**Visit note: school robot kits**

The customer builds small walkers, pan-tilt heads and arms for schools. Pupils stall the joints and twist the arms by hand, and servos with plastic teeth come back stripped. They want a metal gear micro servo: a small actuator that turns an arm to the angle it is told and holds it there. With their distributors they would take 1,000,000 a year.

What they need:

- At 6 V: 0.216 N m at stall, 750 degrees/s unloaded, 4.8 W drawn at stall. It must also run on 4.8 V.
- Their arms are 20 mm long. The servo holds 0.35 kg at the tip for long spells and sees stall for moments only.
- Pupils push the arm on with a thumb: 50 N along the shaft.
- 180 degrees of travel for pulses of 0.5 to 2.5 ms at 50 Hz. A twist by hand must not carry the arm out of the range in which the servo knows its angle.
- It drops into their present frames: an opening of 23.3 x 12.7 mm with a relief for the lead at one end, and two 2 mm screws 27.8 mm apart. The shaft stands 5.3 mm from the midpoint of the screws, toward the lead.
- There is 21 mm of room below the frame's face, and 16 mm above it to the end of the shaft.
- It takes their present arms (4.8 mm spline, 20 teeth, M2.5 centre screw) and plugs onto three 0.64 mm pins at 2.54 mm pitch.
- At most 15 g with its lead.
- Dry indoor use.
- Factory cost under 2 US dollars.

We make small drives. In house we have presses, die casting, bar lathes, grinding, plastic and metal injection moulding, heat treatment, electronics assembly, and gear hobbing from module 0.3 up. Our suppliers cover motors, sensors, bearings, springs, fasteners, drawn sections, wire and film.

The designer's answer:

**What the frame and the arm ask**

The 12.7 mm opening rules this job. With a wall of about 1 mm on each side, neither the motor nor any gear wheel can be much over 10 mm across. The arm sets the loads. At stall its tip pushes back with 0.216 / 0.020 = 10.8 N. The lasting load is 0.35 x 9.81 x 0.020 = 0.069 N m, about a third of stall.

A 10 mm brushed motor with flats, 12 mm long, gives 1.3 mN m at stall on 6 V and 0.8 A, and runs at 32,500 rpm. That is 4.8 W. A coreless motor would start faster, but the 2 dollar aim rules it out. The output needs 750 / 6 = 125 rpm, so the ratio is 260:1. With 0.65 for the losses of four meshes, 1.3 x 260 x 0.65 gives 0.22 N m.

**Getting 260:1 between two walls**

The last mesh carries the most. On a 31-tooth wheel of module 0.3 the pitch radius is 4.65 mm, so stall puts 216 / 4.65 = 46 N on the teeth. I keep that stage at 9:31.

Three stages in all would leave 75:1 for the first two, or about 9:78 each. In a 10 mm wheel that means module 0.13. Next to the module 0.25 I can use with four stages, the root stress before the last stage would double at the same face width. A wider face could win that back, but the usual root clearance of a quarter module would be 0.03 mm, less than the 0.05 mm by which moulded seats may miss. So there are four stages: 9:47 at module 0.2, 10:38 twice at 0.25, and 9:31 at 0.3.

Giving every gear its own axis fails at once. The centres add up to 5.6 + 6 + 6 + 6 = 23.6 mm, longer than the opening. I fold the train into two stacks instead. Gears A and C turn on a fixed steel pin, and gear B turns freely on the output axis under the output gear. The last three centre distances are all 6.0 mm, so the stacks line up. The wheels overlap in plan and pass each other with 0.4 to 0.5 mm between faces.

**Holding the output shaft**

The servo has to read its own output angle, so a potentiometer sits on the output axis. I could give the output gear a lower bearing of its own and couple the potentiometer below it, but that costs parts and height. I use the potentiometer's shaft as the lower journal, 1.4 mm and hardened to 50 HRC.

The tooth force is 46 / cos 20 = 49 N, 3.9 mm below the middle of the upper bearing. The arm's 10.8 N acts 4.1 mm above it. Over the 11 mm to the top of the potentiometer's bush, with the two forces opposed, that makes (49 x 3.9 + 10.8 x 4.1) / 11 = 21.4 N. At the gear's lower face the shaft then sees 21.4 x 5.5 / 0.27 = about 440 MPa, a third of its yield. The shaft must be fully round there, so its flats begin 1.3 mm inside the gear.

The upper bearing is a brass bush, 5 mm bore and 1.6 mm long. With both forces on one side it takes 47 N, or 6.7 MPa on the 1.4 mm between its chamfers. A 5 x 8 mm ball bearing would also do in a taller tower, but greased brass suits this slow swing and costs less; its wear belongs in the life test.

The thumb's 50 N must not pass through gear B. It goes down the shaft to a 2 mm collar on the potentiometer's bush, at 50 / 1.56 = 32 MPa. The potentiometer's two feet stand on the board, and posts of the bottom cover back the board under them.

**Wheels and pinions**

Each compound gear is a steel wheel pressed on a brass pinion. Brass runs well on a hardened pin and turns fast. A one-piece steel gear would rub steel on steel in its bore.

The wheels are too fine for our hobs, except the last. Blanking fails too: wheel C is 1.6 mm thick with teeth 0.3 mm wide. Metal injection moulding in 420 stainless gives the teeth and the toothed bores in one shot, and I leave the steel annealed to save a hardening step. The output gear is moulded the same way, then turned and tapped for the M2.5 screw.

Motor pinion, pinion A and pinion B are cut from drawn brass pinion rod. Pinion C has module 0.3 and the highest load, so it is turned and then hobbed on its finished bore.

Pinions this small would be undercut and thin over the bore. I shift them outward by 0.45 module and the wheels inward. Pinion C then has (2.22 - 1.22) / 2 = 0.5 mm of metal over its bore.

**A case that is also the gearbox**

A two-part case would need a separate plate to carry the motor and the gears. I use three ABS mouldings, and the deck belongs to the middle one. Motor and potentiometer enter it from below and the gears stack on it from above. The deck and the top cover place the gear axes within 0.05 mm. Seats with flats that crush by 0.09 mm centre the motor and the potentiometer without play.

The middle case is 23.0 x 12.4 mm at its widest. Two die-cut PET labels bring the width to 12.6 mm.

Four 1 x 20 mm screws clamp all three mouldings, with 2.6 mm of full thread in the top cover. The tabs belong to the top cover too, so the bush passes its load to the frame without crossing a seam.

A nub on the output wheel meets a lug in the tower at 100 degrees each way. That is outside the commanded 90 and inside the potentiometer's 110.

**Board and lead**

The board is 12.2 x 9.9 mm and lies under the potentiometer, whose legs solder into it. A controller reads the wiper with 10 bits, 220 / 1024 = 0.21 degrees a count, and drives the motor through a 5 A bridge. Reversing draws 1.5 A for a moment, and the plug's contacts take 3 A.

The lead's three cores are 1.25 mm thick. They leave through a notch 1.05 mm high, which grips them as strain relief. There are no seals, since the use is dry.

**Assembly and service**

1. Potentiometer and motor, with its pinion on, go into the middle case from below. The gear pin goes in from above.
2. Gears A, B and C are greased and stacked. The output gear is pressed on against an anvil under the tail of the potentiometer's shaft.
3. The top cover goes on with its bush.
4. The board, with its five wires already soldered, is seated and soldered from the open bottom.
5. Bottom cover, screws and labels follow, and the plug goes on the lead last.

The output gear covers the others and is a press fit, so a worn train means a new servo.

**Check against the brief**

- Stall torque: 0.22 N m on paper. To be tested, as it rests on the assumed losses.
- Speed: 32,500 / 260 gives 750 degrees/s on paper. Friction in the train slows the motor a little, so this is missed, by an amount to be tested. A faster winding with the same stall torque would draw over 4.8 W, so before release the customer must say which of the two may give way.
- Power at stall: 6 x 0.8 = 4.8 W for the motor, and the board's 7 mA adds 0.04 W. Missed by that much, so the motor's stall current must come down to 0.79 A, at about 1% less torque. The 4.8 V end is to be tested.
- 0.35 kg held for long: 0.069 N m against a lasting 0.072. The margin is thin and the motor's heating is to be tested.
- 50 N push: a direct path at 32 MPa, where even soft phosphor bronze bears about 130. Met at the collar; the posts and screws are to be tested.
- Travel: 180 degrees fit between the stops. Met; the match of angle to pulse rests on the firmware and is to be tested.
- Twist by hand: not met. At 0.216 N m the plastic lug sees about 54 N on 1.5 mm², or 36 MPa, close to what ABS bears. A harder twist can crush it: a thumb's 50 N at the arm's tip makes 1 N m, or 36 x 1 / 0.216 = 167 MPa. Before release the lugs must become metal, seated in the tower over a larger area. That twist puts 54 x 1 / 0.216 = 250 N on the nub, so the lugs, the nub, the shaft and the bush's seat must all be sized for it and tested by hand; this adds cost and mass. The nub pushes on the lugs below their seat, so the tower must also keep them from tipping out. Between the stops the teeth are at risk too. A hand that turns the arm back against the stalled motor must also overcome the train's friction: 1.3 x 260 / 0.65 = 520 mN m, 2.4 times stall, and a thumb can give that. The roots of the output teeth then see at least 340 x 2.4 = 816 MPa against a yield of 345, and those of the brass pinions B and C about 390 and 510 MPa against 310. Wheel C takes 520 x 0.9 / 3.44 / 4.75 = 29 N, which scales by face width and module to about 500 MPa in the same annealed steel. So teeth can bend or strip. Before release the output gear and wheel C must be hardened and both pinions made of a stronger metal, and the train tested by hand.
- Frame: met at nominal size, with only 0.05 mm a side over the labels, so the width of the mouldings is to be tested. Screw pitch and shaft position match.
- Height: 18.4 of 21 mm below the frame's face and 14.4 of 16 mm above it. Met.
- Spline, centre screw and plug: 4.8 mm with 20 teeth, M2.5, and sockets for 0.64 mm pins at 2.54 mm. Met on size; the spline's fit is to be tried in their arms.
- Mass: about 13.4 g before the lead's wires, which add over 1 g, and before the board's chips, solder, grease and the metal lugs. That leaves these under 0.6 g of the 15 g limit, so it is to be tested, and the output wheel thinned between hub and teeth if they need more.
- Dry indoor use: met; dust and water can enter.
- Cost: not costed; it must be added up against the 2 dollars before release, metal lugs, hardening and stronger pinions included. The brushed motor, brass bush, shared potentiometer shaft, pinion rod and unhardened wheels A and B serve it.
- Volume: moulds and bar work suit a million a year.

Three weak spots in the train stay open. At stall the pressed root fillet of the output teeth reaches an estimated 340 to 380 MPa, around the steel's yield of 345; the hardening must cure this. The brass flanks will bed in and wear first, which the stronger pinions must slow. Backlash at the arm should be 1.6 to 2 degrees, and the customer must say whether the arms can live with it. All three need a life test.

The model that follows still has the ABS lugs, the annealed output gear and wheel C, the brass pinions and this motor, and its nub, shaft and bush's seat are not yet sized for the harder twist by hand.

design.py (build123d, millimetres) builds the pieces and their assembly, and ends with product, the parts list, where each made piece names the folder of its shop programs. Its other words: bodies: what moves as one, the first standing still; joins: how the copies of a body hold; joints: a tree, each at 0 in the pose drawn; couples: gears, screws, belts and cables; cables: drawn only; order: each copy with the way it comes from, and how far; show: about six seconds of the product at work; stands: false if it is held, hung or bolted down; mounted: what a wall, door or bench holds; yearly: how many are made in a year; spec: the ratings, loads, sizes and flows of such a product; drives: what moves each axis; tools: tool points with their payload; tolerances: datums, sizes and fits that matter, by piece.

FILE: design.py
import math

from build123d import *


# Case frame: X along the case from its middle, away from the lead; Z along the output shaft from the case bottom.
CASE_L, CASE_W, CASE_H = 22.8, 12.2, 28.5
WALL, FLOOR, DECK_T = 1.05, 1.1, 1.3
PROUD = 0.1  # the middle case stands so far out at the lower seam, and leaves the motor 0.07 a side at the narrow end of its draft
CORNER_R, EDGE_R, BOTTOM_EDGE_R, INSIDE_R, DRAFT = 0.6, 0.3, 0.5, 0.2, 0.5
LOWER_SEAM, UPPER_SEAM, SHOULDER = 5.3, 15.8, 22.5
DECK_Z, ROOF_Z, CEILING_Z, BOSS_CEILING_Z = UPPER_SEAM - DECK_T, SHOULDER - WALL, 26.4, 25.6
ROOM_L, ROOM_W = CASE_L - 2 * WALL, CASE_W - 2 * WALL
TOWER_D, TOWER_ROOM_D, TOWER_EDGE_R, BOSS_D, BOSS_ROOM_D = 12.0, 10.05, 0.6, 5.9, 3.95
SHAFT_HOLE_D, WHEEL_ROOM_D = 5.4, 10.3
NOTCH_W, NOTCH_H = 3.9, 1.05  # lower than the lead is thick, so that it grips
RIB_T, GUIDE_H, LAP_PLAY = 1.15, 0.9, 0.05
LIP_H, LIP_SIDE_L, LIP_END_L = 0.6, 15.0, 5.0
LEAD_IN = 0.15

# Mounting tabs: the micro servo pattern, two holes 27.8 apart for 2 mm screws.
TAB_SPAN, TAB_Z, TAB_T, TAB_CORNER_R, TAB_EDGE_R = 32.2, 18.4, 2.5, 0.4, 0.2
MOUNT_PITCH, MOUNT_D, SLOT_W = 27.8, 2.1, 1.0
POCKET_L, POCKET_W, POCKET_DEPTH, POCKET_Y = 3.55, 2.9, 1.1, 3.55

# Case screws: one in each corner, tapping into the top cover.
SCREW_D, SCREW_L, SCREW_PITCH, SCREW_THREAD_L = 1.0, 20.0, 0.35, 6.0
HEAD_D, HEAD_H, HEAD_SEAT_D, HEAD_SEAT_Z = 1.8, 0.5, 1.9, 0.7
SCREW_INSET, SCREW_HOLE_D, PILOT_D, PILOT_Z, PILOT_TOP = 1.7, 1.1, 0.8, 17.6, 21.4
SCREW_X, SCREW_Y = CASE_L / 2 - SCREW_INSET, CASE_W / 2 - SCREW_INSET
SCREW_SPOTS = [(sx * SCREW_X, sy * SCREW_Y) for sx in (-1, 1) for sy in (-1, 1)]
COLUMN_R, SLIM_COLUMN_R, COLUMN_BLEND_R, ROOM_R = 1.55, 1.15, 0.25, 0.5  # the slim columns stand beside wheel B
CHANNEL_W, CHANNEL_L, FUNNEL_D = 1.3, 0.8, 1.5

# Gear train, 260:1, from the motor on. Each stage: module, pinion teeth, wheel teeth, pinion tip, wheel tip
# Contact ratios are 1.35 to 1.4, and over 1.05 with the running plays taken up and the axes a further 0.04 apart.
STAGE_1 = (0.2, 9, 47, 2.34, 9.64)
STAGE_2 = (0.25, 10, 38, 3.19, 9.8)
STAGE_3 = STAGE_2
STAGE_4 = (0.3, 9, 31, 3.53, 9.63)
PRESSURE_ANGLE, SHIFT, BACKLASH, ROOT_FILLET = 20, 0.45, 0.02, 0.35  # pinions are shifted outward, wheels inward; shift and fillet in modules
MOTOR_EASE = 0.15  # in modules: the motor's pinion has deeper roots and wheel A is shifted further in, so that their mesh never binds
OUTPUT_X = -5.3
PIN_X = OUTPUT_X + STAGE_4[0] * (STAGE_4[1] + STAGE_4[2]) / 2
MOTOR_X = PIN_X + STAGE_1[0] * (STAGE_1[1] + STAGE_1[2]) / 2
PIN_D, PIN_L, PIN_Z, PIN_BOSS_D = 1.2, 13.0, 14.3, 3.6
RUN_PLAY, MOULDED_PLAY, END_PLAY, BREAK = 0.02, 0.1, 0.1, 0.1  # END_PLAY lies at each end of a gear
AXIS_ZONE, PIN_SEAT_BAND = 0.1, [-0.04, 0.03]  # tolerances of the gear axes' places and of the gear pin's upper seat
# Interference in plastic: of knurls and crush ribs, and of the gear pin's seat.
CRUSH, PIN_CRUSH = 0.09, 0.03
# Interference in metal: on the thickness of the spigots' teeth, in the output gear's seat, on the motor's shaft.
SPIGOT_PRESS, SEAT_PRESS, SHAFT_PRESS = 0.03, 0.015, 0.015

# The potentiometer's hardened shaft is the output's lower journal. It is fully round where it enters the output gear,
# and sees 450 MPa there at stall with the arm's load, a third of its yield; its flats begin deep inside the gear.
POT_SHAFT_D, POT_SHAFT_TOP, POT_FLATS, POT_FLATS_Z, POT_COLLAR_D = 1.4, 25.0, 1.0, 23.2, 2.0
POT_BUSH_D, POT_BUSH_TOP, POT_BOSS_D = 3.2, 16.2, 5.0

# Compound gears: a wheel with a toothed bore is pressed onto the turned-down teeth of its brass pinion.
# It grips their flanks and clears their tops and roots, so that the press does not close the running bore.
# At stall the roots of pinions B and C see 250 and 270 MPa, under the brass's yield of 310; stall is a load for moments only.
# Levels: pinion bottom, wheel bottom, wheel top, pinion top.
GEAR_A = dict(wheel=STAGE_1, pinion=STAGE_2, levels=(16.6, 16.7, 17.5, 19.5), bore=PIN_D + RUN_PLAY, spigot=2.7)
GEAR_B = dict(wheel=STAGE_2, pinion=STAGE_3, levels=(17.9, 18.0, 19.2, 21.6), bore=POT_SHAFT_D + RUN_PLAY, spigot=2.7)
GEAR_C = dict(wheel=STAGE_3, pinion=STAGE_4, levels=(19.6, 19.7, 21.3, 25.5), bore=PIN_D + RUN_PLAY, spigot=3.0)
HUB_D, SPIGOT_GAP = 2.08, 0.03

# Output gear. Spline: the 4.8 mm, 20-tooth micro servo spline, with an M2.5 thread for the arm's screw.
OUTPUT_Z, OUTPUT_FACE, OUTPUT_TOP = 21.7, 3.2, 32.8
SPLINE_D, SPLINE_ROOT_D, SPLINE_L, SPLINE_TEETH, SPLINE_CHAMFER = 4.8, 4.3, 3.0, 20, 0.2
SPLINE_GAP_TOP, SPLINE_GAP_FOOT, NECK_D, NECK_L = 0.5, 0.15, 4.4, 1.2
ARM_THREAD_D, ARM_THREAD_PITCH, ARM_THREAD_L, ARM_PILOT_L = 2.5, 0.45, 4.0, 5.5
BUSH_BORE, BUSH_D, BUSH_L = 5.0, 6.0, 1.6  # straight knurl outside
COLLAR_D, JOURNAL_D = 5.6, BUSH_BORE - RUN_PLAY
# The controller keeps within TRAVEL each way; at STOP_ANGLE a nub on the wheel meets a lug in the tower
TRAVEL, STOP_ANGLE, NUB_W, STOP_H = 90, 100, 1.1, 1.2

# Motor: M10 frame, 10 across, 8 over the flats, 12 long.
MOTOR_D, MOTOR_FLATS, MOTOR_L, MOTOR_CAP_L = 10.0, 8.0, 12.0, 1.8
MOTOR_BOSS_D, MOTOR_BOSS_H, MOTOR_SHAFT_D, MOTOR_SHAFT_L = 3.6, 0.9, 1.0, 3.4
TERMINAL_Y, TERMINAL_H, MOTOR_REST_D, REST_GAP = 3.2, 1.1, 2.4, 0.15
MAGNET_BORE, ARMATURE_D, ARMATURE_L, COMMUTATOR_D = 6.6, 6.2, 7.0, 2.0
MOTOR_PINION_Z, MOTOR_PINION_L, MOTOR_PINION_BORE = 16.1, 1.8, MOTOR_SHAFT_D - SHAFT_PRESS
PARTITION_X = MOTOR_X - MOTOR_FLATS / 2 - RIB_T / 2 - LAP_PLAY

# Potentiometer and board.
POT_W, POT_Z, POT_TOP, POT_CORNER = 9.4, 10.4, 13.9, 3.2
POT_LUG_L, POT_LUG_T, POT_LUG_Y, POT_FOOT_L, POT_FOOT_T = 2.4, 1.0, 3.3, 1.5, 0.8
LEG_X, LEG_Z, LEG_PITCH, LEG_W, LEG_T, LEG_HOLE_D = 0.1, 11.4, 2.5, 0.6, 0.3, 0.8
BOARD_Z, BOARD_T, BOARD_W, BOARD_X0, BOARD_X1, BOARD_CUT = 7.2, 0.8, 9.9, -10.2, 2.0, 2.0
BOARD_TOP = BOARD_Z + BOARD_T
GUIDE_Y = 2.85
# The wires lie on surface pads on the board's open side.
LEAD_PAD_X, LEAD_PAD_PITCH, LEAD_PAD = -4.7, 1.7, (1.8, 1.2)
MOTOR_PAD_X, MOTOR_PAD_Y, MOTOR_PAD = -7.7, 3.2, (1.6, 1.0)

# A label on each side, lead and plug. Plug: JR servo socket for 0.64 mm square pins at 2.54 mm.
LABEL_L, LABEL_W, LABEL_T, LABEL_R, LABEL_Z = 20.6, 10.0, 0.1, 0.3, 10.7
CORE_D, WIRE_D, WIRE_Z = 1.25, 0.7, 3.6
PLUG_L, PLUG_W, PLUG_T, PLUG_PITCH, PLUG_GRIP_L, PLUG_KEY = 14.0, 7.9, 2.6, 2.54, 4.5, 0.6
PLUG_NOSE_T, PLUG_MOUTH, SOCKET_W, SOCKET_L, SOCKET_PIN = 1.0, 1.0, 1.6, 11.0, 0.7

UP = (Align.CENTER, Align.CENTER, Align.MIN)
DOWN = (Align.CENTER, Align.CENTER, Align.MAX)


def polar(radius, angle):
    return radius * math.cos(angle), radius * math.sin(angle)


def root_d(module, teeth, shift):
    return module * (teeth - 2.5 + 2 * shift)


def half_tooth(radius, module, teeth, shift):
    """Half the angle that an involute tooth takes up at a radius; the flank is radial under the base circle."""
    alpha, pitch_r = math.radians(PRESSURE_ANGLE), module * teeth / 2
    roll = math.acos(min(1, pitch_r * math.cos(alpha) / radius))
    thickness = module * (math.pi / 2 + 2 * shift * math.tan(alpha)) - BACKLASH
    return thickness / (2 * pitch_r) + math.tan(alpha) - alpha - math.tan(roll) + roll


def tooth_gaps(module, teeth, shift, tip_d, relief=0):
    """All tooth gaps of a gear, open to the outside and filleted at the root, with a tooth on +X; relief deepens them, in modules."""
    root, rim, blend = root_d(module, teeth, shift) / 2 - relief * module, tip_d / 2 + module / 20, ROOT_FILLET * module
    foot = max(root + blend, module * teeth / 2 * math.cos(math.radians(PRESSURE_ANGLE)))
    gap = lambda r, side: polar(r, side * (math.pi / teeth - half_tooth(r, module, teeth, shift)))
    floor = gap(root + blend, 1)[1] - blend
    with BuildSketch(mode=Mode.PRIVATE) as one:
        with BuildLine():
            for side in (-1, 1):
                TangentArc((root, side * floor), gap(root + blend, side), tangent=(0, side))
                if foot > root + blend:
                    Line(gap(root + blend, side), gap(foot, side))
                for radii in ((0, 0.1, 0.3), (0.3, 0.6, 1)):
                    ThreePointArc(*[gap(foot + k * (rim - foot), side) for k in radii])
            Line((root, -floor), (root, floor))
            Polyline(gap(rim, -1), (rim + module, 0), gap(rim, 1))
        make_face()
    return Sketch([one.face().rotate(Axis.Z, (k + 0.5) * 360 / teeth) for k in range(teeth)])


def spigot_outline(gear):
    """Corners of the toothed bore that grips the flanks of a pinion's spigot."""
    module, teeth = gear["pinion"][:2]
    inner, outer = root_d(module, teeth, SHIFT) / 2 + ROOT_FILLET * module + SPIGOT_GAP, gear["spigot"] / 2 + SPIGOT_GAP
    radii = [inner + (outer - inner) * k / 3 for k in range(4)]
    flank = [(r, half_tooth(r, module, teeth, SHIFT) - SPIGOT_PRESS / 2 / r) for r in radii]
    tooth = [(r, -a) for r, a in flank] + flank[::-1]
    return [polar(r, a + 2 * math.pi * k / teeth) for k in range(teeth) for r, a in tooth]


def turned(profile):
    """A half section from (diameter, z) corners, ready to revolve about Z."""
    with BuildSketch(Plane.XZ, mode=Mode.PRIVATE) as section:
        with BuildLine():
            Polyline([(d / 2, z) for d, z in profile], close=True)
        make_face()
    return section.sketch


def outline(z, length=CASE_L, radius=CORNER_R, proud=0):
    with BuildSketch(Plane.XY.offset(z), mode=Mode.PRIVATE) as plan:
        RectangleRounded(length + 2 * proud, CASE_W + 2 * proud, radius)
    return plan.sketch


def room_between_columns(z, lead_end, motor_end):
    """The inside of a cover, with a screw column of the given radius in each corner at the lead's end and at the motor's."""
    with BuildSketch(Plane.XY.offset(z), mode=Mode.PRIVATE) as plan:
        Rectangle(ROOM_L, ROOM_W)
        for x, y in SCREW_SPOTS:
            radius = motor_end if x > 0 else lead_end
            with Locations((x + math.copysign(radius, x), y + math.copysign(radius, y))):
                RectangleRounded(4 * radius, 4 * radius, radius, mode=Mode.SUBTRACT)
        fillet([v for v in plan.vertices() if abs(v.X) > ROOM_L / 2 - 0.01 or abs(v.Y) > ROOM_W / 2 - 0.01], COLUMN_BLEND_R)
    return plan.sketch


def motor_bay(z, start_x, proud):
    """The inside of the case from start_x on; its far end follows the motor's can."""
    width = ROOM_W + 2 * proud
    with BuildSketch(Plane.XY.offset(z), mode=Mode.PRIVATE) as plan:
        with Locations((MOTOR_X, 0)):
            Rectangle(MOTOR_X - start_x, width, align=(Align.MAX, Align.CENTER))
            Circle(width / 2)
        RectangleRounded(ROOM_L + 2 * proud, width, ROOM_R, mode=Mode.INTERSECT)
    return plan.sketch


def screw_channel(z, side):
    """The motor leaves no room for a closed column: there the screw runs in a channel whose open side the can shuts."""
    inward = math.degrees(math.atan2(-side * SCREW_Y, MOTOR_X - SCREW_X))
    with BuildSketch(Plane.XY.offset(z), mode=Mode.PRIVATE) as plan:
        with Locations(Location((SCREW_X, side * SCREW_Y, 0), inward) * Location((CHANNEL_L / 2, 0, 0))):
            SlotCenterToCenter(CHANNEL_L, CHANNEL_W)
    return plan.sketch


def rib(x, y, z, length, width):
    with BuildSketch(Plane.XY.offset(z), mode=Mode.PRIVATE) as plan:
        with Locations((x, y)):
            Rectangle(length, width)
    return plan.sketch


def rounds(z, *circles):
    """Circles on the gear axes, each by its x and diameter."""
    with BuildSketch(Plane.XY.offset(z), mode=Mode.PRIVATE) as plan:
        for x, d in circles:
            with Locations(Location((x, 0, 0), 180 * (x > 0))):
                Circle(d / 2)
    return plan.sketch


def drafted(plan, height):
    """A plan raised (or sunk) along Z, narrowing by the mould's draft."""
    with BuildPart(mode=Mode.PRIVATE) as block:
        extrude(plan, height, dir=(0, 0, 1))
        sides = [f for f in block.faces() if abs(f.normal_at().Z) < 0.5]
        draft(sides, Plane.XY.offset(plan.vertices()[0].Z), math.copysign(DRAFT, height))
    return block.part


def blended(plan, height, radius=INSIDE_R):
    """A drafted block or room with a blend all round its far end."""
    with BuildPart(mode=Mode.PRIVATE) as block:
        add(drafted(plan, height))
        fillet(block.edges().group_by(Axis.Z)[-1], radius)
    return block.part


def make_bottom_cover():
    """Built from the seam, z = 0, toward the floor."""
    depth, to_board = LOWER_SEAM - FLOOR, BOARD_Z - LOWER_SEAM
    inset = WALL / 2 + LAP_PLAY - PROUD
    with BuildPart() as cover:
        add(drafted(outline(0), LOWER_SEAM))
        fillet(cover.edges().group_by(Axis.Z)[-1], BOTTOM_EDGE_R)
        add(blended(room_between_columns(0, COLUMN_R, COLUMN_R), depth), mode=Mode.SUBTRACT)
        # Beside the motor the walls are relieved and the columns cut back, down to a pad over the screw's head.
        add(drafted(motor_bay(0, MOTOR_X - MOTOR_FLATS / 2, PROUD / 2), depth - HEAD_SEAT_Z), mode=Mode.SUBTRACT)
        # Six ribs end in guides that enter the middle case. Four of them are posts under the board;
        # the two long ones stand in line with the potentiometer's feet and take the push on the shaft
        for side in (-1, 1):
            add(drafted(screw_channel(0, side), depth - HEAD_SEAT_Z), mode=Mode.SUBTRACT)
            add(drafted(rib((RIB_T - ROOM_L - WALL / 2) / 2, side * GUIDE_Y, depth, RIB_T + WALL / 2, RIB_T), -depth))
            guides = [(inset - ROOM_L / 2, GUIDE_Y, WALL, GUIDE_H)]
            for x, length in ((OUTPUT_X, POT_FOOT_L), (PARTITION_X - RIB_T / 2, WALL)):
                add(drafted(rib(x, side * (ROOM_W - RIB_T + WALL / 2) / 2, depth, length + 2 * LAP_PLAY, RIB_T + WALL / 2), -depth))
                guides.append((x, ROOM_W / 2 - inset, length, to_board))
            for x, y, length, height in guides:
                with Locations((x, side * y, 0)):
                    Box(length, WALL, height, align=DOWN)
                chamfer(cover.edges(Select.LAST).group_by(Axis.Z)[0], BREAK)
        # Notch that squeezes the lead by a sixth, as its strain relief.
        with Locations((-CASE_L / 2, 0, 0)):
            Box(4 * WALL, NOTCH_W, NOTCH_H, align=UP, mode=Mode.SUBTRACT)
        # Post that keeps the motor from backing out of the deck
        with Locations((MOTOR_X, 0, depth)):
            Cylinder(MOTOR_REST_D / 2, DECK_Z - MOTOR_L - MOTOR_BOSS_H - REST_GAP - FLOOR, align=DOWN)
        with Locations([(x, y, LOWER_SEAM) for x, y in SCREW_SPOTS]):
            CounterBoreHole(SCREW_HOLE_D / 2, HEAD_SEAT_D / 2, HEAD_SEAT_Z, LOWER_SEAM)
    return cover.part


def make_middle_case():
    pin_boss_top, pin_block_x = GEAR_A["levels"][0] - END_PLAY, OUTPUT_X + POT_W / 2 + REST_GAP
    with BuildPart() as case:
        add(drafted(outline(LOWER_SEAM, proud=PROUD), UPPER_SEAM - LOWER_SEAM))
        # Lips that locate the top cover
        with BuildSketch(Plane.XY.offset(UPPER_SEAM)):
            with GridLocations(0, ROOM_W - WALL - 2 * LAP_PLAY, 1, 2):
                Rectangle(LIP_SIDE_L, WALL)
            with GridLocations(ROOM_L - WALL - 2 * LAP_PLAY, 0, 2, 1):
                Rectangle(WALL, LIP_END_L)
        extrude(amount=LIP_H)
        chamfer(case.edges().group_by(Axis.Z)[-1], LEAD_IN)
        add(drafted(motor_bay(LOWER_SEAM, -CASE_L / 2, PROUD), DECK_Z - LOWER_SEAM), mode=Mode.SUBTRACT)
        # A partition at the motor's flat keeps it from turning; it and two screw columns with funnels are the board's ledges
        add(drafted(rib(PARTITION_X, 0, DECK_Z, RIB_T, CASE_W - WALL), BOARD_TOP - DECK_Z))
        for side in (-1, 1):
            add(drafted(screw_channel(LOWER_SEAM, side), UPPER_SEAM - LOWER_SEAM), mode=Mode.SUBTRACT)
            with BuildSketch(Plane((-SCREW_X, side * SCREW_Y, DECK_Z)), mode=Mode.PRIVATE) as column:
                Circle(COLUMN_R)
            add(drafted(column.sketch, BOARD_TOP - DECK_Z))
            with Locations(Plane((-SCREW_X, side * SCREW_Y, BOARD_TOP), z_dir=(0, 0, -1))):
                CounterSinkHole(SCREW_HOLE_D / 2, FUNNEL_D / 2, UPPER_SEAM - BOARD_TOP, 60)
        # The gear pin's boss stands on the deck; the block under it ends in the partition, clear of the motor
        with Locations((PIN_X, 0, UPPER_SEAM)):
            Cylinder(PIN_BOSS_D / 2, pin_boss_top - UPPER_SEAM, align=UP)
        add(drafted(rib((pin_block_x + PARTITION_X) / 2, 0, DECK_Z, PARTITION_X - pin_block_x, PIN_D + 2 * WALL), PIN_Z - WALL - DECK_Z))
        # The gear pin crushes the four flats of its seat.
        with BuildSketch(Plane((PIN_X, 0, PIN_Z))):
            RectangleRounded(PIN_D - PIN_CRUSH, PIN_D - PIN_CRUSH, INSIDE_R)
        extrude(amount=pin_boss_top - PIN_Z, mode=Mode.SUBTRACT)
        with Locations((PIN_X, 0, pin_boss_top)):
            Cone(PIN_D / 2 - BREAK, PIN_D / 2 + LEAD_IN, BREAK + LEAD_IN, align=DOWN, mode=Mode.SUBTRACT)
        # The motor's boss and the potentiometer's bush each crush the flats of an octagon, which centres them without play
        with Locations((OUTPUT_X, 0, POT_TOP)):
            Cylinder(POT_BOSS_D / 2, DECK_Z - POT_TOP, align=UP)
        for x, d, z in ((MOTOR_X, MOTOR_BOSS_D, DECK_Z), (OUTPUT_X, POT_BUSH_D, POT_TOP)):
            with BuildSketch(Plane((x, 0, z))):
                RegularPolygon((d - CRUSH) / 2, 8, major_radius=False, rotation=22.5)
            extrude(amount=UPPER_SEAM - z, mode=Mode.SUBTRACT)
            with Locations((x, 0, z)):
                Cone(d / 2 + LEAD_IN, d / 2 - LEAD_IN, 2 * LEAD_IN, align=UP, mode=Mode.SUBTRACT)
        # Each of the potentiometer's lugs crushes a ridge at both ends of its window, which clocks it
        with BuildSketch(Plane.XY.offset(DECK_Z)):
            x, y = POT_LUG_L / 2 + MOULDED_PLAY, POT_LUG_T / 2 + LAP_PLAY
            end = [(x, -y), ((POT_LUG_L - CRUSH) / 2, 0), (x, y)]
            with Locations([(OUTPUT_X, side * POT_LUG_Y) for side in (-1, 1)]):
                Polygon(*end, *[(-u, -v) for u, v in end], align=None)
        extrude(amount=DECK_T, mode=Mode.SUBTRACT)
    return case.part


def make_top_cover():
    with BuildPart() as cover:
        add(drafted(outline(TAB_Z), SHOULDER - TAB_Z))
        fillet(cover.edges().group_by(Axis.Z)[-1], EDGE_R)
        add(drafted(outline(TAB_Z), UPPER_SEAM - TAB_Z))
        add(blended(outline(TAB_Z, TAB_SPAN, TAB_CORNER_R), TAB_T, TAB_EDGE_R))
        # Tower over the output gear, and the small boss over the gear pin.
        add(drafted(rounds(ROOF_Z, (OUTPUT_X, TOWER_D), (PIN_X, BOSS_D)), CASE_H - ROOF_Z))
        fillet(cover.edges().group_by(Axis.Z)[-1], TOWER_EDGE_R)
        add(blended(room_between_columns(UPPER_SEAM, SLIM_COLUMN_R, COLUMN_R), ROOF_Z - UPPER_SEAM), mode=Mode.SUBTRACT)
        # The walls are scalloped where the wheels pass
        for x in (OUTPUT_X, PIN_X):
            add(blended(rounds(UPPER_SEAM, (x, WHEEL_ROOM_D)), ROOF_Z - UPPER_SEAM), mode=Mode.SUBTRACT)
        # The tower's room runs down through the roof's blend, which would else be an undercut.
        tower_foot = ROOF_Z - 2 * INSIDE_R
        add(blended(rounds(tower_foot, (OUTPUT_X, TOWER_ROOM_D)), CEILING_Z - tower_foot), mode=Mode.SUBTRACT)
        add(blended(rounds(ROOF_Z, (PIN_X, BOSS_ROOM_D)), BOSS_CEILING_Z - ROOF_Z), mode=Mode.SUBTRACT)
        # Two stop lugs, one on each side of the last pinion; the nub's side meets them flat
        lug_end = math.radians(180 - STOP_ANGLE)
        with BuildSketch(Plane((OUTPUT_X, 0, CEILING_Z))):
            Circle((TOWER_D + TOWER_ROOM_D) / 4)
            Circle(BUSH_D / 2 + LEAD_IN, mode=Mode.SUBTRACT)
            with Locations((NUB_W / 2 / math.sin(lug_end), 0)):
                Polygon((0, 0), polar(CASE_L, -lug_end), (CASE_L, 0), polar(CASE_L, lug_end), align=None, mode=Mode.INTERSECT)
            Rectangle(CASE_L, BOSS_ROOM_D, mode=Mode.SUBTRACT)
        extrude(amount=-STOP_H)
        # Seats of the bush and the gear pin; neither can leave its seat once the case is shut.
        with Locations(Plane((OUTPUT_X, 0, CEILING_Z), z_dir=(0, 0, -1))):
            CounterBoreHole(SHAFT_HOLE_D / 2, (BUSH_D - CRUSH) / 2, BUSH_L, CASE_H - CEILING_Z)
            Cone(BUSH_D / 2 - BREAK, BUSH_D / 2 + BREAK, 2 * BREAK, align=DOWN, mode=Mode.SUBTRACT)
        with Locations(Plane((PIN_X, 0, BOSS_CEILING_Z), z_dir=(0, 0, -1))):
            CounterSinkHole(PIN_D / 2, PIN_D / 2 + LEAD_IN, CASE_H - FLOOR - BOSS_CEILING_Z, 90)
        # The screws' holes are relieved, so that 2.6 diameters of thread bite.
        with Locations([Plane((x, y, UPPER_SEAM), z_dir=(0, 0, -1)) for x, y in SCREW_SPOTS]):
            CounterBoreHole(PILOT_D / 2, SCREW_HOLE_D / 2, PILOT_Z - UPPER_SEAM, PILOT_TOP - UPPER_SEAM)
            Cone(SCREW_HOLE_D / 2 - BREAK, SCREW_HOLE_D / 2 + LEAD_IN, BREAK + LEAD_IN, align=DOWN, mode=Mode.SUBTRACT)
        # Slotted mounting holes, and the pockets that core the tabs from below.
        with BuildSketch(Plane.XY.offset(TAB_Z)):
            with GridLocations(MOUNT_PITCH, 0, 2, 1):
                Circle(MOUNT_D / 2)
            with GridLocations(TAB_SPAN, 0, 2, 1):
                Rectangle(TAB_SPAN - MOUNT_PITCH, SLOT_W)
        extrude(amount=TAB_T, mode=Mode.SUBTRACT)
        with BuildSketch(Plane.XY.offset(TAB_Z)):
            with GridLocations(CASE_L + POCKET_L + 2 * LAP_PLAY, 2 * POCKET_Y, 2, 2):
                RectangleRounded(POCKET_L, POCKET_W, EDGE_R)
        extrude(amount=POCKET_DEPTH, taper=DRAFT, mode=Mode.SUBTRACT)
    return cover.part


def make_label():
    with BuildPart() as label:
        with BuildSketch():
            RectangleRounded(LABEL_L, LABEL_W, LABEL_R)
        extrude(amount=LABEL_T)
    return label.part


def wheel(gear, ease=0):
    module, _, teeth, _, tip = gear["wheel"]
    face = gear["levels"][2] - gear["levels"][1]
    with BuildPart() as part:
        Cylinder(tip / 2, face, align=UP)
        extrude(tooth_gaps(module, teeth, -SHIFT - ease, tip), face, dir=(0, 0, 1), mode=Mode.SUBTRACT)
        with BuildSketch():
            Polygon(spigot_outline(gear), align=None)
        extrude(amount=face, mode=Mode.SUBTRACT)
    return part.part


def pinion_profile(gear):
    """The turned blank from its lower end: hub, spigot with a lead-in, shoulder, toothed length."""
    _, seat, shoulder, top = (z - gear["levels"][0] for z in gear["levels"])
    tip, spigot = gear["pinion"][3], gear["spigot"]
    return [(HUB_D, 0), (HUB_D, seat), (spigot - 2 * BREAK, seat), (spigot, seat + BREAK), (spigot, shoulder),
            (tip, shoulder), (tip, top - BREAK), (tip - 2 * BREAK, top)]


def pinion(gear):
    module, teeth, _, tip, _ = gear["pinion"]
    profile = pinion_profile(gear)
    top = profile[-1][1]
    with BuildPart() as part:
        revolve(turned([(gear["bore"], 0), *profile, (gear["bore"], top)]), Axis.Z)
        extrude(tooth_gaps(module, teeth, SHIFT, tip), top, dir=(0, 0, 1), mode=Mode.SUBTRACT)
    return part.part


def make_wheel_a():
    return wheel(GEAR_A, MOTOR_EASE)


def make_wheel_b():
    return wheel(GEAR_B)


def make_wheel_c():
    return wheel(GEAR_C)


def make_pinion_a():
    return pinion(GEAR_A)


def make_pinion_b():
    return pinion(GEAR_B)


def make_pinion_c():
    return pinion(GEAR_C)


def motor_pinion_profile():
    tip = STAGE_1[3]
    return [(tip, 0), (tip, MOTOR_PINION_L - BREAK), (tip - 2 * BREAK, MOTOR_PINION_L)]


def make_motor_pinion():
    module, teeth, _, tip, _ = STAGE_1
    with BuildPart() as part:
        revolve(turned([(MOTOR_PINION_BORE, 0), *motor_pinion_profile(), (MOTOR_PINION_BORE, MOTOR_PINION_L)]), Axis.Z)
        extrude(tooth_gaps(module, teeth, SHIFT, tip, MOTOR_EASE), MOTOR_PINION_L, dir=(0, 0, 1), mode=Mode.SUBTRACT)
    return part.part


def output_profile():
    """The outline from the lower face up: wheel, thrust collar, journal, neck, spline."""
    tip, top = STAGE_4[4], OUTPUT_TOP - OUTPUT_Z
    # The gear bottoms on the potentiometer's shaft, so both its end plays lie over the collar.
    collar = CEILING_Z - 2 * END_PLAY - OUTPUT_Z
    journal, spline = top - SPLINE_L - NECK_L, top - SPLINE_L
    return [(tip, 0), (tip, OUTPUT_FACE), (COLLAR_D, OUTPUT_FACE), (COLLAR_D, collar), (JOURNAL_D, collar), (JOURNAL_D, journal - BREAK),
            (JOURNAL_D - 2 * BREAK, journal), (NECK_D, journal), (NECK_D, spline), (SPLINE_D, spline),
            (SPLINE_D, top - SPLINE_CHAMFER), (SPLINE_D - 2 * SPLINE_CHAMFER, top)]


def toothed_output(profile):
    """A round blank with the wheel's teeth, the stop nub and the spline's grooves."""
    module, _, teeth, _, tip = STAGE_4
    top = OUTPUT_TOP - OUTPUT_Z
    with BuildPart(mode=Mode.PRIVATE) as blank:
        revolve(turned([(0, 0), *profile, (0, top)]), Axis.Z)
        extrude(tooth_gaps(module, teeth, -SHIFT, tip), OUTPUT_FACE, dir=(0, 0, 1), mode=Mode.SUBTRACT)
        # The nub stands over a filled tooth gap, on the side that never comes into mesh.
        with BuildSketch():
            Rectangle(tip, NUB_W, align=(Align.MAX, Align.CENTER))
            Circle(tip / 2, mode=Mode.INTERSECT)
        extrude(amount=OUTPUT_FACE + STOP_H)
        with BuildSketch(Plane.XY.offset(top)):
            with PolarLocations(0, SPLINE_TEETH):
                Polygon((SPLINE_ROOT_D / 2, -SPLINE_GAP_FOOT / 2), (SPLINE_D / 2, -SPLINE_GAP_TOP / 2),
                        (SPLINE_D / 2, SPLINE_GAP_TOP / 2), (SPLINE_ROOT_D / 2, SPLINE_GAP_FOOT / 2), align=None)
        extrude(amount=-SPLINE_L, mode=Mode.SUBTRACT)
    return blank.part


def flats(across, bottom, top):
    """What two flats take off the potentiometer's shaft; each runs out at 45 degrees below."""
    with BuildPart(mode=Mode.PRIVATE) as cut:
        with BuildSketch(Plane.YZ):
            Polygon((across / 2, bottom), (across, bottom - across / 2), (across, top), (across / 2, top), align=None)
            mirror(about=Plane.YZ)
        extrude(amount=POT_SHAFT_D, both=True)
    return cut.part


def shaft_seat():
    """The blind hole that the potentiometer's shaft bottoms in. The hard shaft beds into six lands, which carry the bending, and two flats, which turn it."""
    depth = POT_SHAFT_TOP - OUTPUT_Z
    with BuildPart(mode=Mode.PRIVATE) as seat:
        with BuildSketch():
            RegularPolygon((POT_SHAFT_D - SEAT_PRESS) / 2, 6, major_radius=False, rotation=30)
        extrude(amount=depth)
        Cone(POT_SHAFT_D / 2 + LEAD_IN, POT_SHAFT_D / 2 - BREAK, BREAK + LEAD_IN, align=UP)
        add(flats(POT_FLATS - SEAT_PRESS, POT_FLATS_Z + 2 * BREAK - OUTPUT_Z, depth), mode=Mode.SUBTRACT)
    return seat.part


def make_output_gear():
    with BuildPart() as gear:
        add(toothed_output(output_profile()))
        with Locations((0, 0, OUTPUT_TOP - OUTPUT_Z)):
            CounterSinkHole(ARM_THREAD_D / 2, ARM_THREAD_D / 2 + BREAK, ARM_THREAD_L, 90)
            Hole((ARM_THREAD_D - ARM_THREAD_PITCH) / 2, ARM_PILOT_L)
        add(shaft_seat(), mode=Mode.SUBTRACT)
    return gear.part


def make_bush():
    with BuildPart() as bush:
        Cylinder(BUSH_D / 2, BUSH_L, align=UP)
        Hole(BUSH_BORE / 2)
        chamfer(bush.edges().filter_by(GeomType.CIRCLE), BREAK)
    return bush.part


def make_gear_pin():
    with BuildPart() as pin:
        Cylinder(PIN_D / 2, PIN_L, align=UP)
        chamfer(pin.edges().filter_by(GeomType.CIRCLE), BREAK)
    return pin.part


def make_case_screw():
    with BuildPart() as screw:
        revolve(turned([(0, -SCREW_L), (SCREW_D / 2, -SCREW_L), (SCREW_D, SCREW_D / 2 - SCREW_L), (SCREW_D, 0), (HEAD_D, 0), (HEAD_D, HEAD_H), (0, HEAD_H)]), Axis.Z)
        fillet(screw.edges().group_by(Axis.Z)[-1], HEAD_H / 2)
        with BuildSketch(Plane.XY.offset(HEAD_H)):
            Rectangle(SCREW_D, SCREW_D / 4)
            Rectangle(SCREW_D / 4, SCREW_D)
        extrude(amount=-0.8 * HEAD_H, mode=Mode.SUBTRACT)
    return screw.part


def motor_section(z):
    with BuildSketch(Plane.XY.offset(z), mode=Mode.PRIVATE) as plan:
        Circle(MOTOR_D / 2)
        Rectangle(MOTOR_FLATS, 2 * MOTOR_D, mode=Mode.INTERSECT)
    return plan.sketch


def make_motor_can():
    """The front face is z = 0."""
    with BuildPart() as can:
        extrude(motor_section(0), MOTOR_CAP_L - MOTOR_L)
        fillet(can.edges().group_by(Axis.Z)[-1], EDGE_R)
        Cylinder(MOTOR_BOSS_D / 2, MOTOR_BOSS_H, align=UP)
        Hole((MOTOR_SHAFT_D + RUN_PLAY) / 2)
        with Locations((0, 0, -MOTOR_BOSS_H)):
            Cylinder(MAGNET_BORE / 2, MOTOR_L, align=DOWN, mode=Mode.SUBTRACT)
    return can.part


def make_motor_cap():
    with BuildPart() as cap:
        extrude(motor_section(-MOTOR_L), MOTOR_CAP_L)
        Hole((MOTOR_SHAFT_D + RUN_PLAY) / 2)
        with Locations((0, 0, -MOTOR_L)):
            Cylinder(MOTOR_BOSS_D / 2, MOTOR_BOSS_H, align=DOWN)
            with GridLocations(0, 2 * TERMINAL_Y, 1, 2):
                Box(TERMINAL_H, LEG_T, TERMINAL_H, align=DOWN)
    return cap.part


def make_motor_rotor():
    """Three wound poles and a commutator on the shaft."""
    with BuildPart() as rotor:
        with BuildSketch(Plane.XY.offset(-MOTOR_BOSS_H - RUN_PLAY)):
            Circle(ARMATURE_D / 2)
            with PolarLocations(ARMATURE_D / 2, 3):
                Rectangle(ARMATURE_D / 2, MOTOR_SHAFT_D / 2, mode=Mode.SUBTRACT)
        extrude(amount=-ARMATURE_L)
        with Locations((0, 0, MOTOR_CAP_L + RUN_PLAY - MOTOR_L)):
            Cylinder(COMMUTATOR_D / 2, MOTOR_L - MOTOR_CAP_L - ARMATURE_L, align=UP)
        with Locations((0, 0, RUN_PLAY - MOTOR_L)):
            Cylinder(MOTOR_SHAFT_D / 2, MOTOR_L + MOTOR_SHAFT_L - RUN_PLAY, align=UP)
        chamfer(rotor.edges().group_by(Axis.Z)[-1], BREAK)
    return rotor.part


def make_potentiometer():
    """The face that lies on the deck's boss is z = 0."""
    depth, leg_x = POT_TOP - POT_Z, LEG_X - OUTPUT_X
    with BuildPart() as pot:
        with BuildSketch() as plan:
            Rectangle(POT_W, POT_W)
            chamfer(plan.vertices().group_by(Axis.X)[0], POT_CORNER)
        extrude(amount=-depth)
        Hole(POT_SHAFT_D / 2 + MOULDED_PLAY)
        with GridLocations(0, 2 * POT_LUG_Y, 1, 2):
            Box(POT_LUG_L, POT_LUG_T, UPPER_SEAM - POT_TOP, align=UP)
        chamfer(pot.edges().group_by(Axis.Z)[-1], LEAD_IN)
        # Two feet stand on the board's edges.
        with Locations([(0, side * (POT_W - POT_FOOT_T) / 2, -depth) for side in (-1, 1)]):
            Box(POT_FOOT_L, POT_FOOT_T, POT_Z - BOARD_TOP, align=DOWN)
        # Three legs leave the side and bend down to the board.
        with Locations([(leg_x + LEG_T / 2, k * LEG_PITCH, LEG_Z - POT_TOP) for k in (-1, 0, 1)]):
            Box(leg_x + LEG_T / 2 - POT_W / 2, LEG_W, LEG_T, align=(Align.MAX, Align.CENTER, Align.MAX))
            Box(LEG_T, LEG_W, LEG_Z - BOARD_Z + BOARD_T, align=(Align.MAX, Align.CENTER, Align.MAX))
    return pot.part


def make_potentiometer_bush():
    with BuildPart() as bush:
        Cylinder(POT_BUSH_D / 2, POT_BUSH_TOP - POT_TOP, align=UP)
        chamfer(bush.edges().group_by(Axis.Z)[-1], LEAD_IN)
        Hole((POT_SHAFT_D + RUN_PLAY) / 2)
    return bush.part


def make_potentiometer_shaft():
    """A push on the spline goes down the shaft and through its collar into the bush; gear B floats between the collar and the output gear."""
    collar_z = POT_BUSH_TOP + RUN_PLAY
    with BuildPart() as shaft:
        with Locations((0, 0, POT_Z - POT_TOP)):
            Cylinder(POT_SHAFT_D / 2, POT_SHAFT_TOP - POT_Z, align=UP)
        chamfer(shaft.edges().filter_by(GeomType.CIRCLE), BREAK)
        with Locations((0, 0, collar_z - POT_TOP)):
            Cylinder(POT_COLLAR_D / 2, GEAR_B["levels"][0] - END_PLAY - collar_z, align=UP)
        add(flats(POT_FLATS, POT_FLATS_Z - POT_TOP, POT_SHAFT_TOP - POT_TOP), mode=Mode.SUBTRACT)
    return shaft.part


def board_outline():
    """Two corners are cut off for the case screws."""
    y = BOARD_W / 2
    return [(BOARD_X1, -y), (BOARD_X1, y), (BOARD_X0 + BOARD_CUT, y), (BOARD_X0, y - BOARD_CUT), (BOARD_X0, BOARD_CUT - y), (BOARD_X0 + BOARD_CUT, -y)]


LEG_HOLES = [(LEG_X, k * LEG_PITCH) for k in (1, 0, -1)]
LEAD_PADS = [(LEAD_PAD_X, k * LEAD_PAD_PITCH) for k in (1, 0, -1)]  # ground, supply, signal
MOTOR_PADS = [(MOTOR_PAD_X, k * MOTOR_PAD_Y) for k in (1, -1)]


def make_board():
    with BuildPart() as board:
        with BuildSketch():
            Polygon(board_outline(), align=None)
            with Locations(LEG_HOLES):
                Circle(LEG_HOLE_D / 2, mode=Mode.SUBTRACT)
        extrude(amount=BOARD_T)
    return board.part


def make_plug_housing():
    """The wires enter at x = 0; two chamfered edges key the nose."""
    with BuildPart() as plug:
        Box(PLUG_GRIP_L, PLUG_W, PLUG_T, align=(Align.MIN, Align.CENTER, Align.MIN))
        with BuildSketch(Plane.YZ.offset(PLUG_GRIP_L)) as nose:
            Rectangle(PLUG_W - 2 * BREAK, PLUG_T - BREAK, align=(Align.CENTER, Align.MIN))
            chamfer(nose.vertices().group_by(Axis.Y)[-1], PLUG_KEY)
        extrude(amount=PLUG_L - PLUG_GRIP_L)
        with Locations([(0, k * PLUG_PITCH, PLUG_T / 2) for k in (-1, 0, 1)]):
            Box(PLUG_L - PLUG_NOSE_T, SOCKET_W, SOCKET_W, align=(Align.MIN, Align.CENTER, Align.CENTER), mode=Mode.SUBTRACT)
            Box(PLUG_L, PLUG_MOUTH, PLUG_MOUTH, align=(Align.MIN, Align.CENTER, Align.CENTER), mode=Mode.SUBTRACT)
    return plug.part


def make_plug_socket():
    with BuildPart() as socket:
        Box(SOCKET_L, SOCKET_W, SOCKET_W, align=(Align.MAX, Align.CENTER, Align.CENTER))
        Box(SOCKET_L / 2, SOCKET_PIN, SOCKET_PIN, align=(Align.MAX, Align.CENTER, Align.CENTER), mode=Mode.SUBTRACT)
    return socket.part


POSE = Location(Plane((0, 0, TAB_SPAN / 2), x_dir=(0, 0, -1), z_dir=(-1, 0, 0)))
SHAFT_WAY, BACK_WAY = [-1, 0, 0], [1, 0, 0]
PLUG_AT = Location((52, 0, 0), (0, 0, 180))

# Each gear is turned so that its teeth stand in the gaps of the next.
TURN_C = 180 + 180 / STAGE_4[1]
TURN_B = (180 - STAGE_3[2] * (TURN_C - 180)) / STAGE_3[1]
TURN_A = 180 + (180 - STAGE_2[2] * TURN_B) / STAGE_2[1]
TURN_MOTOR = 180 + (180 - STAGE_1[2] * TURN_A) / STAGE_1[1]


def on_axis(x, z, turn=0):
    return POSE * Location((x, 0, z), (0, 0, turn))


def point(x, y, z):
    return [round(v, 3) for v in (POSE * Location((x, y, z))).position]


def way(x, y, z):
    return [round(v, 3) for v in Vector(-z, -y, -x).normalized()]


# The flat lead outside the case: its middle, its heading, and the way from the brown core to the orange one.
LEAD_Z = LOWER_SEAM - NOTCH_H / 2
LEAD_RUN = [((-5.5, 0, 31), (-0.2, 0, 1), (1, 0.5, 0)),
            ((-4.6, 0.6, 35), (0.7, 0.3, 0.7), (0.5, -1, 0)),
            ((0.4, 3, 37.5), (1, 0.5, 0.3), (0.3, -1, 0.7)),
            ((5.5, 5.3, 37.9), (1, 0.4, -0.05), (0.3, -0.3, 1)),
            ((16, 8, 34.5), (1, 0.2, -0.4), (0.4, 0.3, 1)),
            ((36, 15, 21), (1, 0.5, -0.9), (0.2, 1, 0.8)),
            ((62, 32, 2.5), (1, 0.4, -0.35), (-0.3, 1, 0)),
            ((90, 19, 0.7), (0.2, -1, 0), (1, 0.2, 0)),
            ((70, 0, 0.7), (-1, 0, 0), (0, -1, 0))]


def lead_core(k, colour):
    """One core from its pad on the board to its socket in the plug; k is 1, 0 or -1 from brown to orange."""
    through = [(point(LEAD_PAD_X, k * LEAD_PAD_PITCH, BOARD_Z - CORE_D / 2), way(-1, 0, 0)),
               (point(-ROOM_L / 2, k * CORE_D, LEAD_Z), way(-1, 0, 0)),
               (point(-CASE_L / 2, k * CORE_D, LEAD_Z), way(-1, 0, 0))]
    for middle, heading, across in LEAD_RUN:
        heading, across = Vector(heading).normalized(), Vector(across)
        across = (across - heading * across.dot(heading)).normalized()
        through.append(([round(v, 2) for v in Vector(middle) - across * k * CORE_D], [round(v, 2) for v in heading]))
    for x in (-CORE_D, PLUG_L - PLUG_NOSE_T - SOCKET_L):
        through.append(([round(v, 2) for v in (PLUG_AT * Location((x, -k * PLUG_PITCH, PLUG_T / 2))).position], [-1, 0, 0]))
    return {"d": CORE_D, "finish": colour, "through": [["case", p, d] for p, d in through]}


def motor_wire(side, colour):
    terminal_z = DECK_Z - MOTOR_L - TERMINAL_H + WIRE_D / 2
    through = [(point(MOTOR_PAD_X, side * MOTOR_PAD_Y, BOARD_Z - WIRE_D / 2), way(1, 0, -0.3)),
               (point(OUTPUT_X + 2, side * MOTOR_PAD_Y, WIRE_Z), way(1, 0, -0.8)),
               (point(PARTITION_X, side * TERMINAL_Y, terminal_z), way(1, 0, -0.05)),
               (point(MOTOR_X - TERMINAL_H / 2, side * TERMINAL_Y, terminal_z), way(1, 0, 0))]
    return {"d": WIRE_D, "finish": colour, "through": [["case", p, d] for p, d in through]}

if __name__ == "__main__":
    case_screw, plug_socket, label = make_case_screw(), make_plug_socket(), make_label()
    label_y = CASE_W / 2 + PROUD - (LABEL_Z - LOWER_SEAM) * math.tan(math.radians(DRAFT))
    assembly = Compound(children=[
        POSE * make_middle_case(),  # Middle case-1
        POSE * make_top_cover(),  # Top cover-1
        POSE * Location((0, 0, LOWER_SEAM), (180, 0, 0)) * make_bottom_cover(),  # Bottom cover-1
        *[POSE * Location((0, side * label_y, LABEL_Z), (side * (DRAFT - 90), 0, 0)) * label for side in (1, -1)],  # Label
        *[POSE * Location((x, y, HEAD_SEAT_Z), (180, 0, 0)) * case_screw for x, y in SCREW_SPOTS],  # Case screw
        on_axis(OUTPUT_X, CEILING_Z) * make_bush(),  # Bush-1
        on_axis(OUTPUT_X, OUTPUT_Z) * make_output_gear(),  # Output gear-1
        on_axis(PIN_X, PIN_Z) * make_gear_pin(),  # Gear pin-1
        on_axis(PIN_X, GEAR_C["levels"][0], TURN_C) * make_pinion_c(),  # Pinion C-1
        on_axis(PIN_X, GEAR_C["levels"][1], TURN_C) * make_wheel_c(),  # Wheel C-1
        on_axis(OUTPUT_X, GEAR_B["levels"][0], TURN_B) * make_pinion_b(),  # Pinion B-1
        on_axis(OUTPUT_X, GEAR_B["levels"][1], TURN_B) * make_wheel_b(),  # Wheel B-1
        on_axis(PIN_X, GEAR_A["levels"][0], TURN_A) * make_pinion_a(),  # Pinion A-1
        on_axis(PIN_X, GEAR_A["levels"][1], TURN_A) * make_wheel_a(),  # Wheel A-1
        on_axis(MOTOR_X, MOTOR_PINION_Z, TURN_MOTOR) * make_motor_pinion(),  # Motor pinion-1
        on_axis(MOTOR_X, DECK_Z) * make_motor_can(),  # Motor can-1
        on_axis(MOTOR_X, DECK_Z) * make_motor_cap(),  # Motor cap-1
        on_axis(MOTOR_X, DECK_Z) * make_motor_rotor(),  # Motor rotor-1
        on_axis(OUTPUT_X, POT_TOP) * make_potentiometer(),  # Potentiometer-1
        on_axis(OUTPUT_X, POT_TOP) * make_potentiometer_bush(),  # Potentiometer bush-1
        on_axis(OUTPUT_X, POT_TOP) * make_potentiometer_shaft(),  # Potentiometer shaft-1
        on_axis(0, BOARD_Z) * make_board(),  # Control board-1
        PLUG_AT * make_plug_housing(),  # Plug housing-1
        *[PLUG_AT * Location((PLUG_L - PLUG_NOSE_T, k * PLUG_PITCH, PLUG_T / 2)) * plug_socket for k in (-1, 0, 1)],  # Plug socket
    ])

SMOKE = "#4a4030 clear plastic"
GEAR_STEEL = "stainless steel 420"  # annealed as it leaves the sintering furnace: 200 HB, yield 345 MPa
MOTOR = "brushed DC motor M10, 6 V, 32500 rpm, stall 1.3 mNm at 0.8 A"
POTENTIOMETER = "servo potentiometer 5 kohm, 220 degrees, bronze bush, 1.4 shaft hardened to 50 HRC"
PLUG = "servo plug JR 3-way 2.54 mm with crimp sockets, 3 A"
SCREWS = [f"Case screw-{n}" for n in range(1, 5)]
STALL_TORQUE, ARM_L, ARM_PUSH = 0.216, 20, 50
# Gauged places: the upper seam, the bush's seat, and a flat of the deck's seats for the gear pin, the potentiometer and the motor.
SEAM_SPOT, BUSH_SEAT_SPOT = [0, (CASE_W - WALL) / 2, UPPER_SEAM], [OUTPUT_X, 0, CEILING_Z + BUSH_L / 2]
DECK_FLATS = [[x + across / 2, 0, DECK_Z + DECK_T / 2]
              for x, across in ((PIN_X, PIN_D - PIN_CRUSH), (OUTPUT_X, POT_BUSH_D - CRUSH), (MOTOR_X, MOTOR_BOSS_D - CRUSH))]


def hinge(name, x, **more):
    return {"name": name, "type": "hinge", "on": "case", "moves": name, "at": point(x, 0, SHOULDER), "axis": SHAFT_WAY, **more}


def compound_gear(letter):
    return {"group": f"gear {letter}", "steps": [{"put": [f"Pinion {letter}-1"]}, {"put": [f"Wheel {letter}-1"], "from": BACK_WAY, "travel": 5}]}


product = {
    "name": "Metal-gear micro servo",
    "yearly": 1000000,
    "pieces": {
        "Top cover": {"folder": "top_cover", "material": "ABS", "finish": SMOKE},
        "Middle case": {"folder": "middle_case", "material": "ABS", "finish": SMOKE},
        "Bottom cover": {"folder": "bottom_cover", "material": "ABS", "finish": SMOKE},
        "Label": {"folder": "label", "material": "PET", "finish": "#a82a84 plastic"},
        "Output gear": {"folder": "output_gear", "material": GEAR_STEEL, "finish": "stainless steel"},
        "Bush": {"folder": "bush", "material": "brass C360", "finish": "brass"},
        "Wheel A": {"folder": "wheel_a", "material": GEAR_STEEL, "finish": "stainless steel"},
        "Wheel B": {"folder": "wheel_b", "material": GEAR_STEEL, "finish": "stainless steel"},
        "Wheel C": {"folder": "wheel_c", "material": GEAR_STEEL, "finish": "stainless steel"},
        "Pinion A": {"folder": "pinion_a", "material": "brass C360", "finish": "brass"},
        "Pinion B": {"folder": "pinion_b", "material": "brass C360", "finish": "brass"},
        "Pinion C": {"folder": "pinion_c", "material": "brass C360", "finish": "brass"},
        "Motor pinion": {"folder": "motor_pinion", "material": "brass C360", "finish": "brass"},
        "Control board": {"folder": "control_board", "material": "FR4", "finish": "green plastic"},
        "Gear pin": {"bought": "hardened ground steel pin 1.2 x 13, 58 HRC", "material": "bearing steel 100Cr6", "finish": "steel", "grams": 0.12},
        "Case screw": {"bought": "pan head tapping screw for plastics 1 x 20", "material": "steel", "finish": "nickel", "grams": 0.13,
                       "threads": [{"male": True, "d": SCREW_D, "pitch": -SCREW_PITCH, "from": [0, 0, SCREW_THREAD_L - SCREW_L], "to": [0, 0, -SCREW_L]}]},
        "Motor can": {"bought": MOTOR, "material": "steel", "finish": "zinc steel", "grams": 2.1},
        "Motor cap": {"bought": MOTOR, "material": "PA6", "finish": "black plastic", "grams": 0.3},
        "Motor rotor": {"bought": MOTOR, "material": "steel", "finish": "steel", "grams": 1.0},
        "Potentiometer": {"bought": POTENTIOMETER, "material": "PBT-GF30", "finish": "#58b048 plastic", "grams": 0.5},
        "Potentiometer bush": {"bought": POTENTIOMETER, "material": "phosphor bronze", "finish": "bronze", "grams": 0.13},
        "Potentiometer shaft": {"bought": POTENTIOMETER, "material": "stainless steel 420", "finish": "steel", "grams": 0.2},
        "Plug housing": {"bought": PLUG, "material": "PA6", "finish": "black plastic", "grams": 0.2},
        "Plug socket": {"bought": PLUG, "material": "brass C260", "finish": "tin", "grams": 0.06},
    },
    "bodies": {
        "case": ["Middle case-1"],
        "output": ["Output gear-1", "Potentiometer shaft-1"],
        "gear C": ["Pinion C-1", "Wheel C-1"],
        "gear B": ["Pinion B-1", "Wheel B-1"],
        "gear A": ["Pinion A-1", "Wheel A-1"],
        "rotor": ["Motor rotor-1", "Motor pinion-1"],
    },
    "joins": [
        ["Wheel A-1", "Pinion A-1", "press"], ["Wheel B-1", "Pinion B-1", "press"], ["Wheel C-1", "Pinion C-1", "press"],
        ["Motor pinion-1", "Motor rotor-1", "press"],
        ["Output gear-1", "Potentiometer shaft-1", "press"],
        ["Gear pin-1", "Middle case-1", "press"], ["Bush-1", "Top cover-1", "press"], ["Motor can-1", "Middle case-1", "press"],
        ["Potentiometer bush-1", "Middle case-1", "press"], ["Potentiometer-1", "Middle case-1", "press"], ["Control board-1", "Potentiometer-1", "solder"],
        ["Label-1", "Middle case-1", "glue"], ["Label-2", "Middle case-1", "glue"],
    ],
    # Gear B runs on the potentiometer's shaft, not on the case itself
    "joints": [hinge("output", OUTPUT_X, range=[-TRAVEL, TRAVEL]), hinge("gear C", PIN_X), hinge("gear B", OUTPUT_X), hinge("gear A", PIN_X), hinge("rotor", MOTOR_X)],
    "couples": [
        {"follows": "gear C", "drive": "output", "ratio": -STAGE_4[2] / STAGE_4[1], "between": ["Pinion C-1", "Output gear-1"]},
        {"follows": "gear B", "drive": "gear C", "ratio": -STAGE_3[2] / STAGE_3[1], "between": ["Pinion B-1", "Wheel C-1"]},
        {"follows": "gear A", "drive": "gear B", "ratio": -STAGE_2[2] / STAGE_2[1], "between": ["Pinion A-1", "Wheel B-1"]},
        {"follows": "rotor", "drive": "gear A", "ratio": -STAGE_1[2] / STAGE_1[1], "between": ["Motor pinion-1", "Wheel A-1"]},
    ],
    # 1.3 mNm x 260 x 0.65 gives the stall torque, a third of which may last; 32500 rpm / 260 is 750 degrees a second.
    "drives": [{"joint": "output", "by": ["Motor can-1", "Motor rotor-1"], "rated": 0.072, "peak": STALL_TORQUE, "speed": 750, "brake": False}],
    # The payload hangs at the tip of the user's arm, which is no piece of the servo
    "tools": [{"on": "Output gear-1", "at": point(OUTPUT_X, ARM_L, OUTPUT_TOP), "payload_kg": 0.35}],
    # Rail V+: 4.8 to 6 V from the host by the red and brown cores, 0.8 A at stall and 1.5 A on reversing; it feeds the bridge Q1 to Q4 (5 A) and the regulator U2.
    # Rail 3V3: from U2, 7 mA; it feeds the controller U1 and the potentiometer.
    # Motor: driven by the bridge through the red and black wires. Potentiometer: its legs stand in the board, the wiper on U1's 10-bit ADC, 0.21 degrees a count.
    # Command: pulses of 0.5 to 2.5 ms at 50 Hz by the orange core, through R1 to U1. The host stops the servo by cutting V+.
    "cables": [lead_core(1, "#5a3230 plastic"), lead_core(0, "#d8281e plastic"), lead_core(-1, "#e8921a plastic"),
               motor_wire(1, "#d8281e plastic"), motor_wire(-1, "black plastic")],
    # The output gear is pressed on before the board goes in, against an anvil on the tail of the potentiometer's shaft.
    # The five wires are soldered to the board's pads on the bench; the three legs and the motor's tags are soldered from the open bottom.
    # Soldering, and greasing the gears as they are stacked, are no steps here
    "order": [
        {"put": ["Middle case-1"]},
        {"put": ["Potentiometer-1", "Potentiometer bush-1", "Potentiometer shaft-1"], "from": BACK_WAY, "travel": 22},
        {"group": "motor", "steps": [{"put": ["Motor can-1", "Motor cap-1", "Motor rotor-1"]}, {"put": ["Motor pinion-1"], "from": SHAFT_WAY, "travel": 4}]},
        {"put": ["@motor"], "from": BACK_WAY, "travel": 15},
        {"put": ["Gear pin-1"], "from": SHAFT_WAY, "travel": 13},
        compound_gear("A"), {"put": ["@gear A"], "from": SHAFT_WAY, "travel": 12},
        compound_gear("B"), {"put": ["@gear B"], "from": SHAFT_WAY, "travel": 12},
        compound_gear("C"), {"put": ["@gear C"], "from": SHAFT_WAY, "travel": 10},
        {"put": ["Output gear-1"], "from": SHAFT_WAY, "travel": 8},
        {"group": "top", "steps": [{"put": ["Top cover-1"]}, {"put": ["Bush-1"], "from": BACK_WAY, "travel": 14}]},
        {"put": ["@top"], "from": SHAFT_WAY, "travel": 18},
        {"put": ["Control board-1"], "from": BACK_WAY, "travel": 10},
        {"put": ["Bottom cover-1"], "from": BACK_WAY, "travel": 8},
        {"put": SCREWS, "from": BACK_WAY, "travel": 22},
        {"put": ["Label-1"], "from": [0, -1, 0], "travel": 5},
        {"put": ["Label-2"], "from": [0, 1, 0], "travel": 5},
        {"put": ["Plug housing-1", "Plug socket-1", "Plug socket-2", "Plug socket-3"], "from": [0, 0, 1], "travel": 10},
    ],
    "show": [{"move": {"output": TRAVEL}, "seconds": 1.5}, {"move": {"output": -TRAVEL}, "seconds": 2.5},
             {"move": {"output": TRAVEL / 2}, "seconds": 1.2}, {"move": {"output": 0}, "seconds": 0.8}],
    "stands": False,
    "mounted": ["Top cover-1"],
    # Both mouldings hold the gear axes to each other; the motor pinion's bore stays tight on the smallest shaft.
    "tolerances": {
        "Top cover": {"datums": [SEAM_SPOT, BUSH_SEAT_SPOT],
                      "features": [{"at": BUSH_SEAT_SPOT, "position": AXIS_ZONE},
                                   {"at": [PIN_X, 0, CEILING_Z], "size": PIN_SEAT_BAND, "position": AXIS_ZONE}]},
        "Middle case": {"datums": [SEAM_SPOT, DECK_FLATS[0]], "features": [{"at": flat, "place": AXIS_ZONE / 2} for flat in DECK_FLATS]},
        "Motor pinion": {"features": [{"at": [0, 0, MOTOR_PINION_L / 2], "size": "H6"}]},
    },
    # Loads: the stall torque, the force at the arm's tip that goes with it, and a thumb that pushes the arm on.
    "spec": {"grams": 13.4, "volts": 6, "watts": 4.8,
             "loads": [{"joint": "output", "newton_metres": STALL_TORQUE},
                       {"on": "Output gear-1", "newtons": 1000 * STALL_TORQUE / ARM_L, "way": [0, 0, -1], "at": point(OUTPUT_X, 0, OUTPUT_TOP)},
                       {"on": "Output gear-1", "newtons": ARM_PUSH, "way": BACK_WAY, "at": point(OUTPUT_X, 0, OUTPUT_TOP)}]},
}
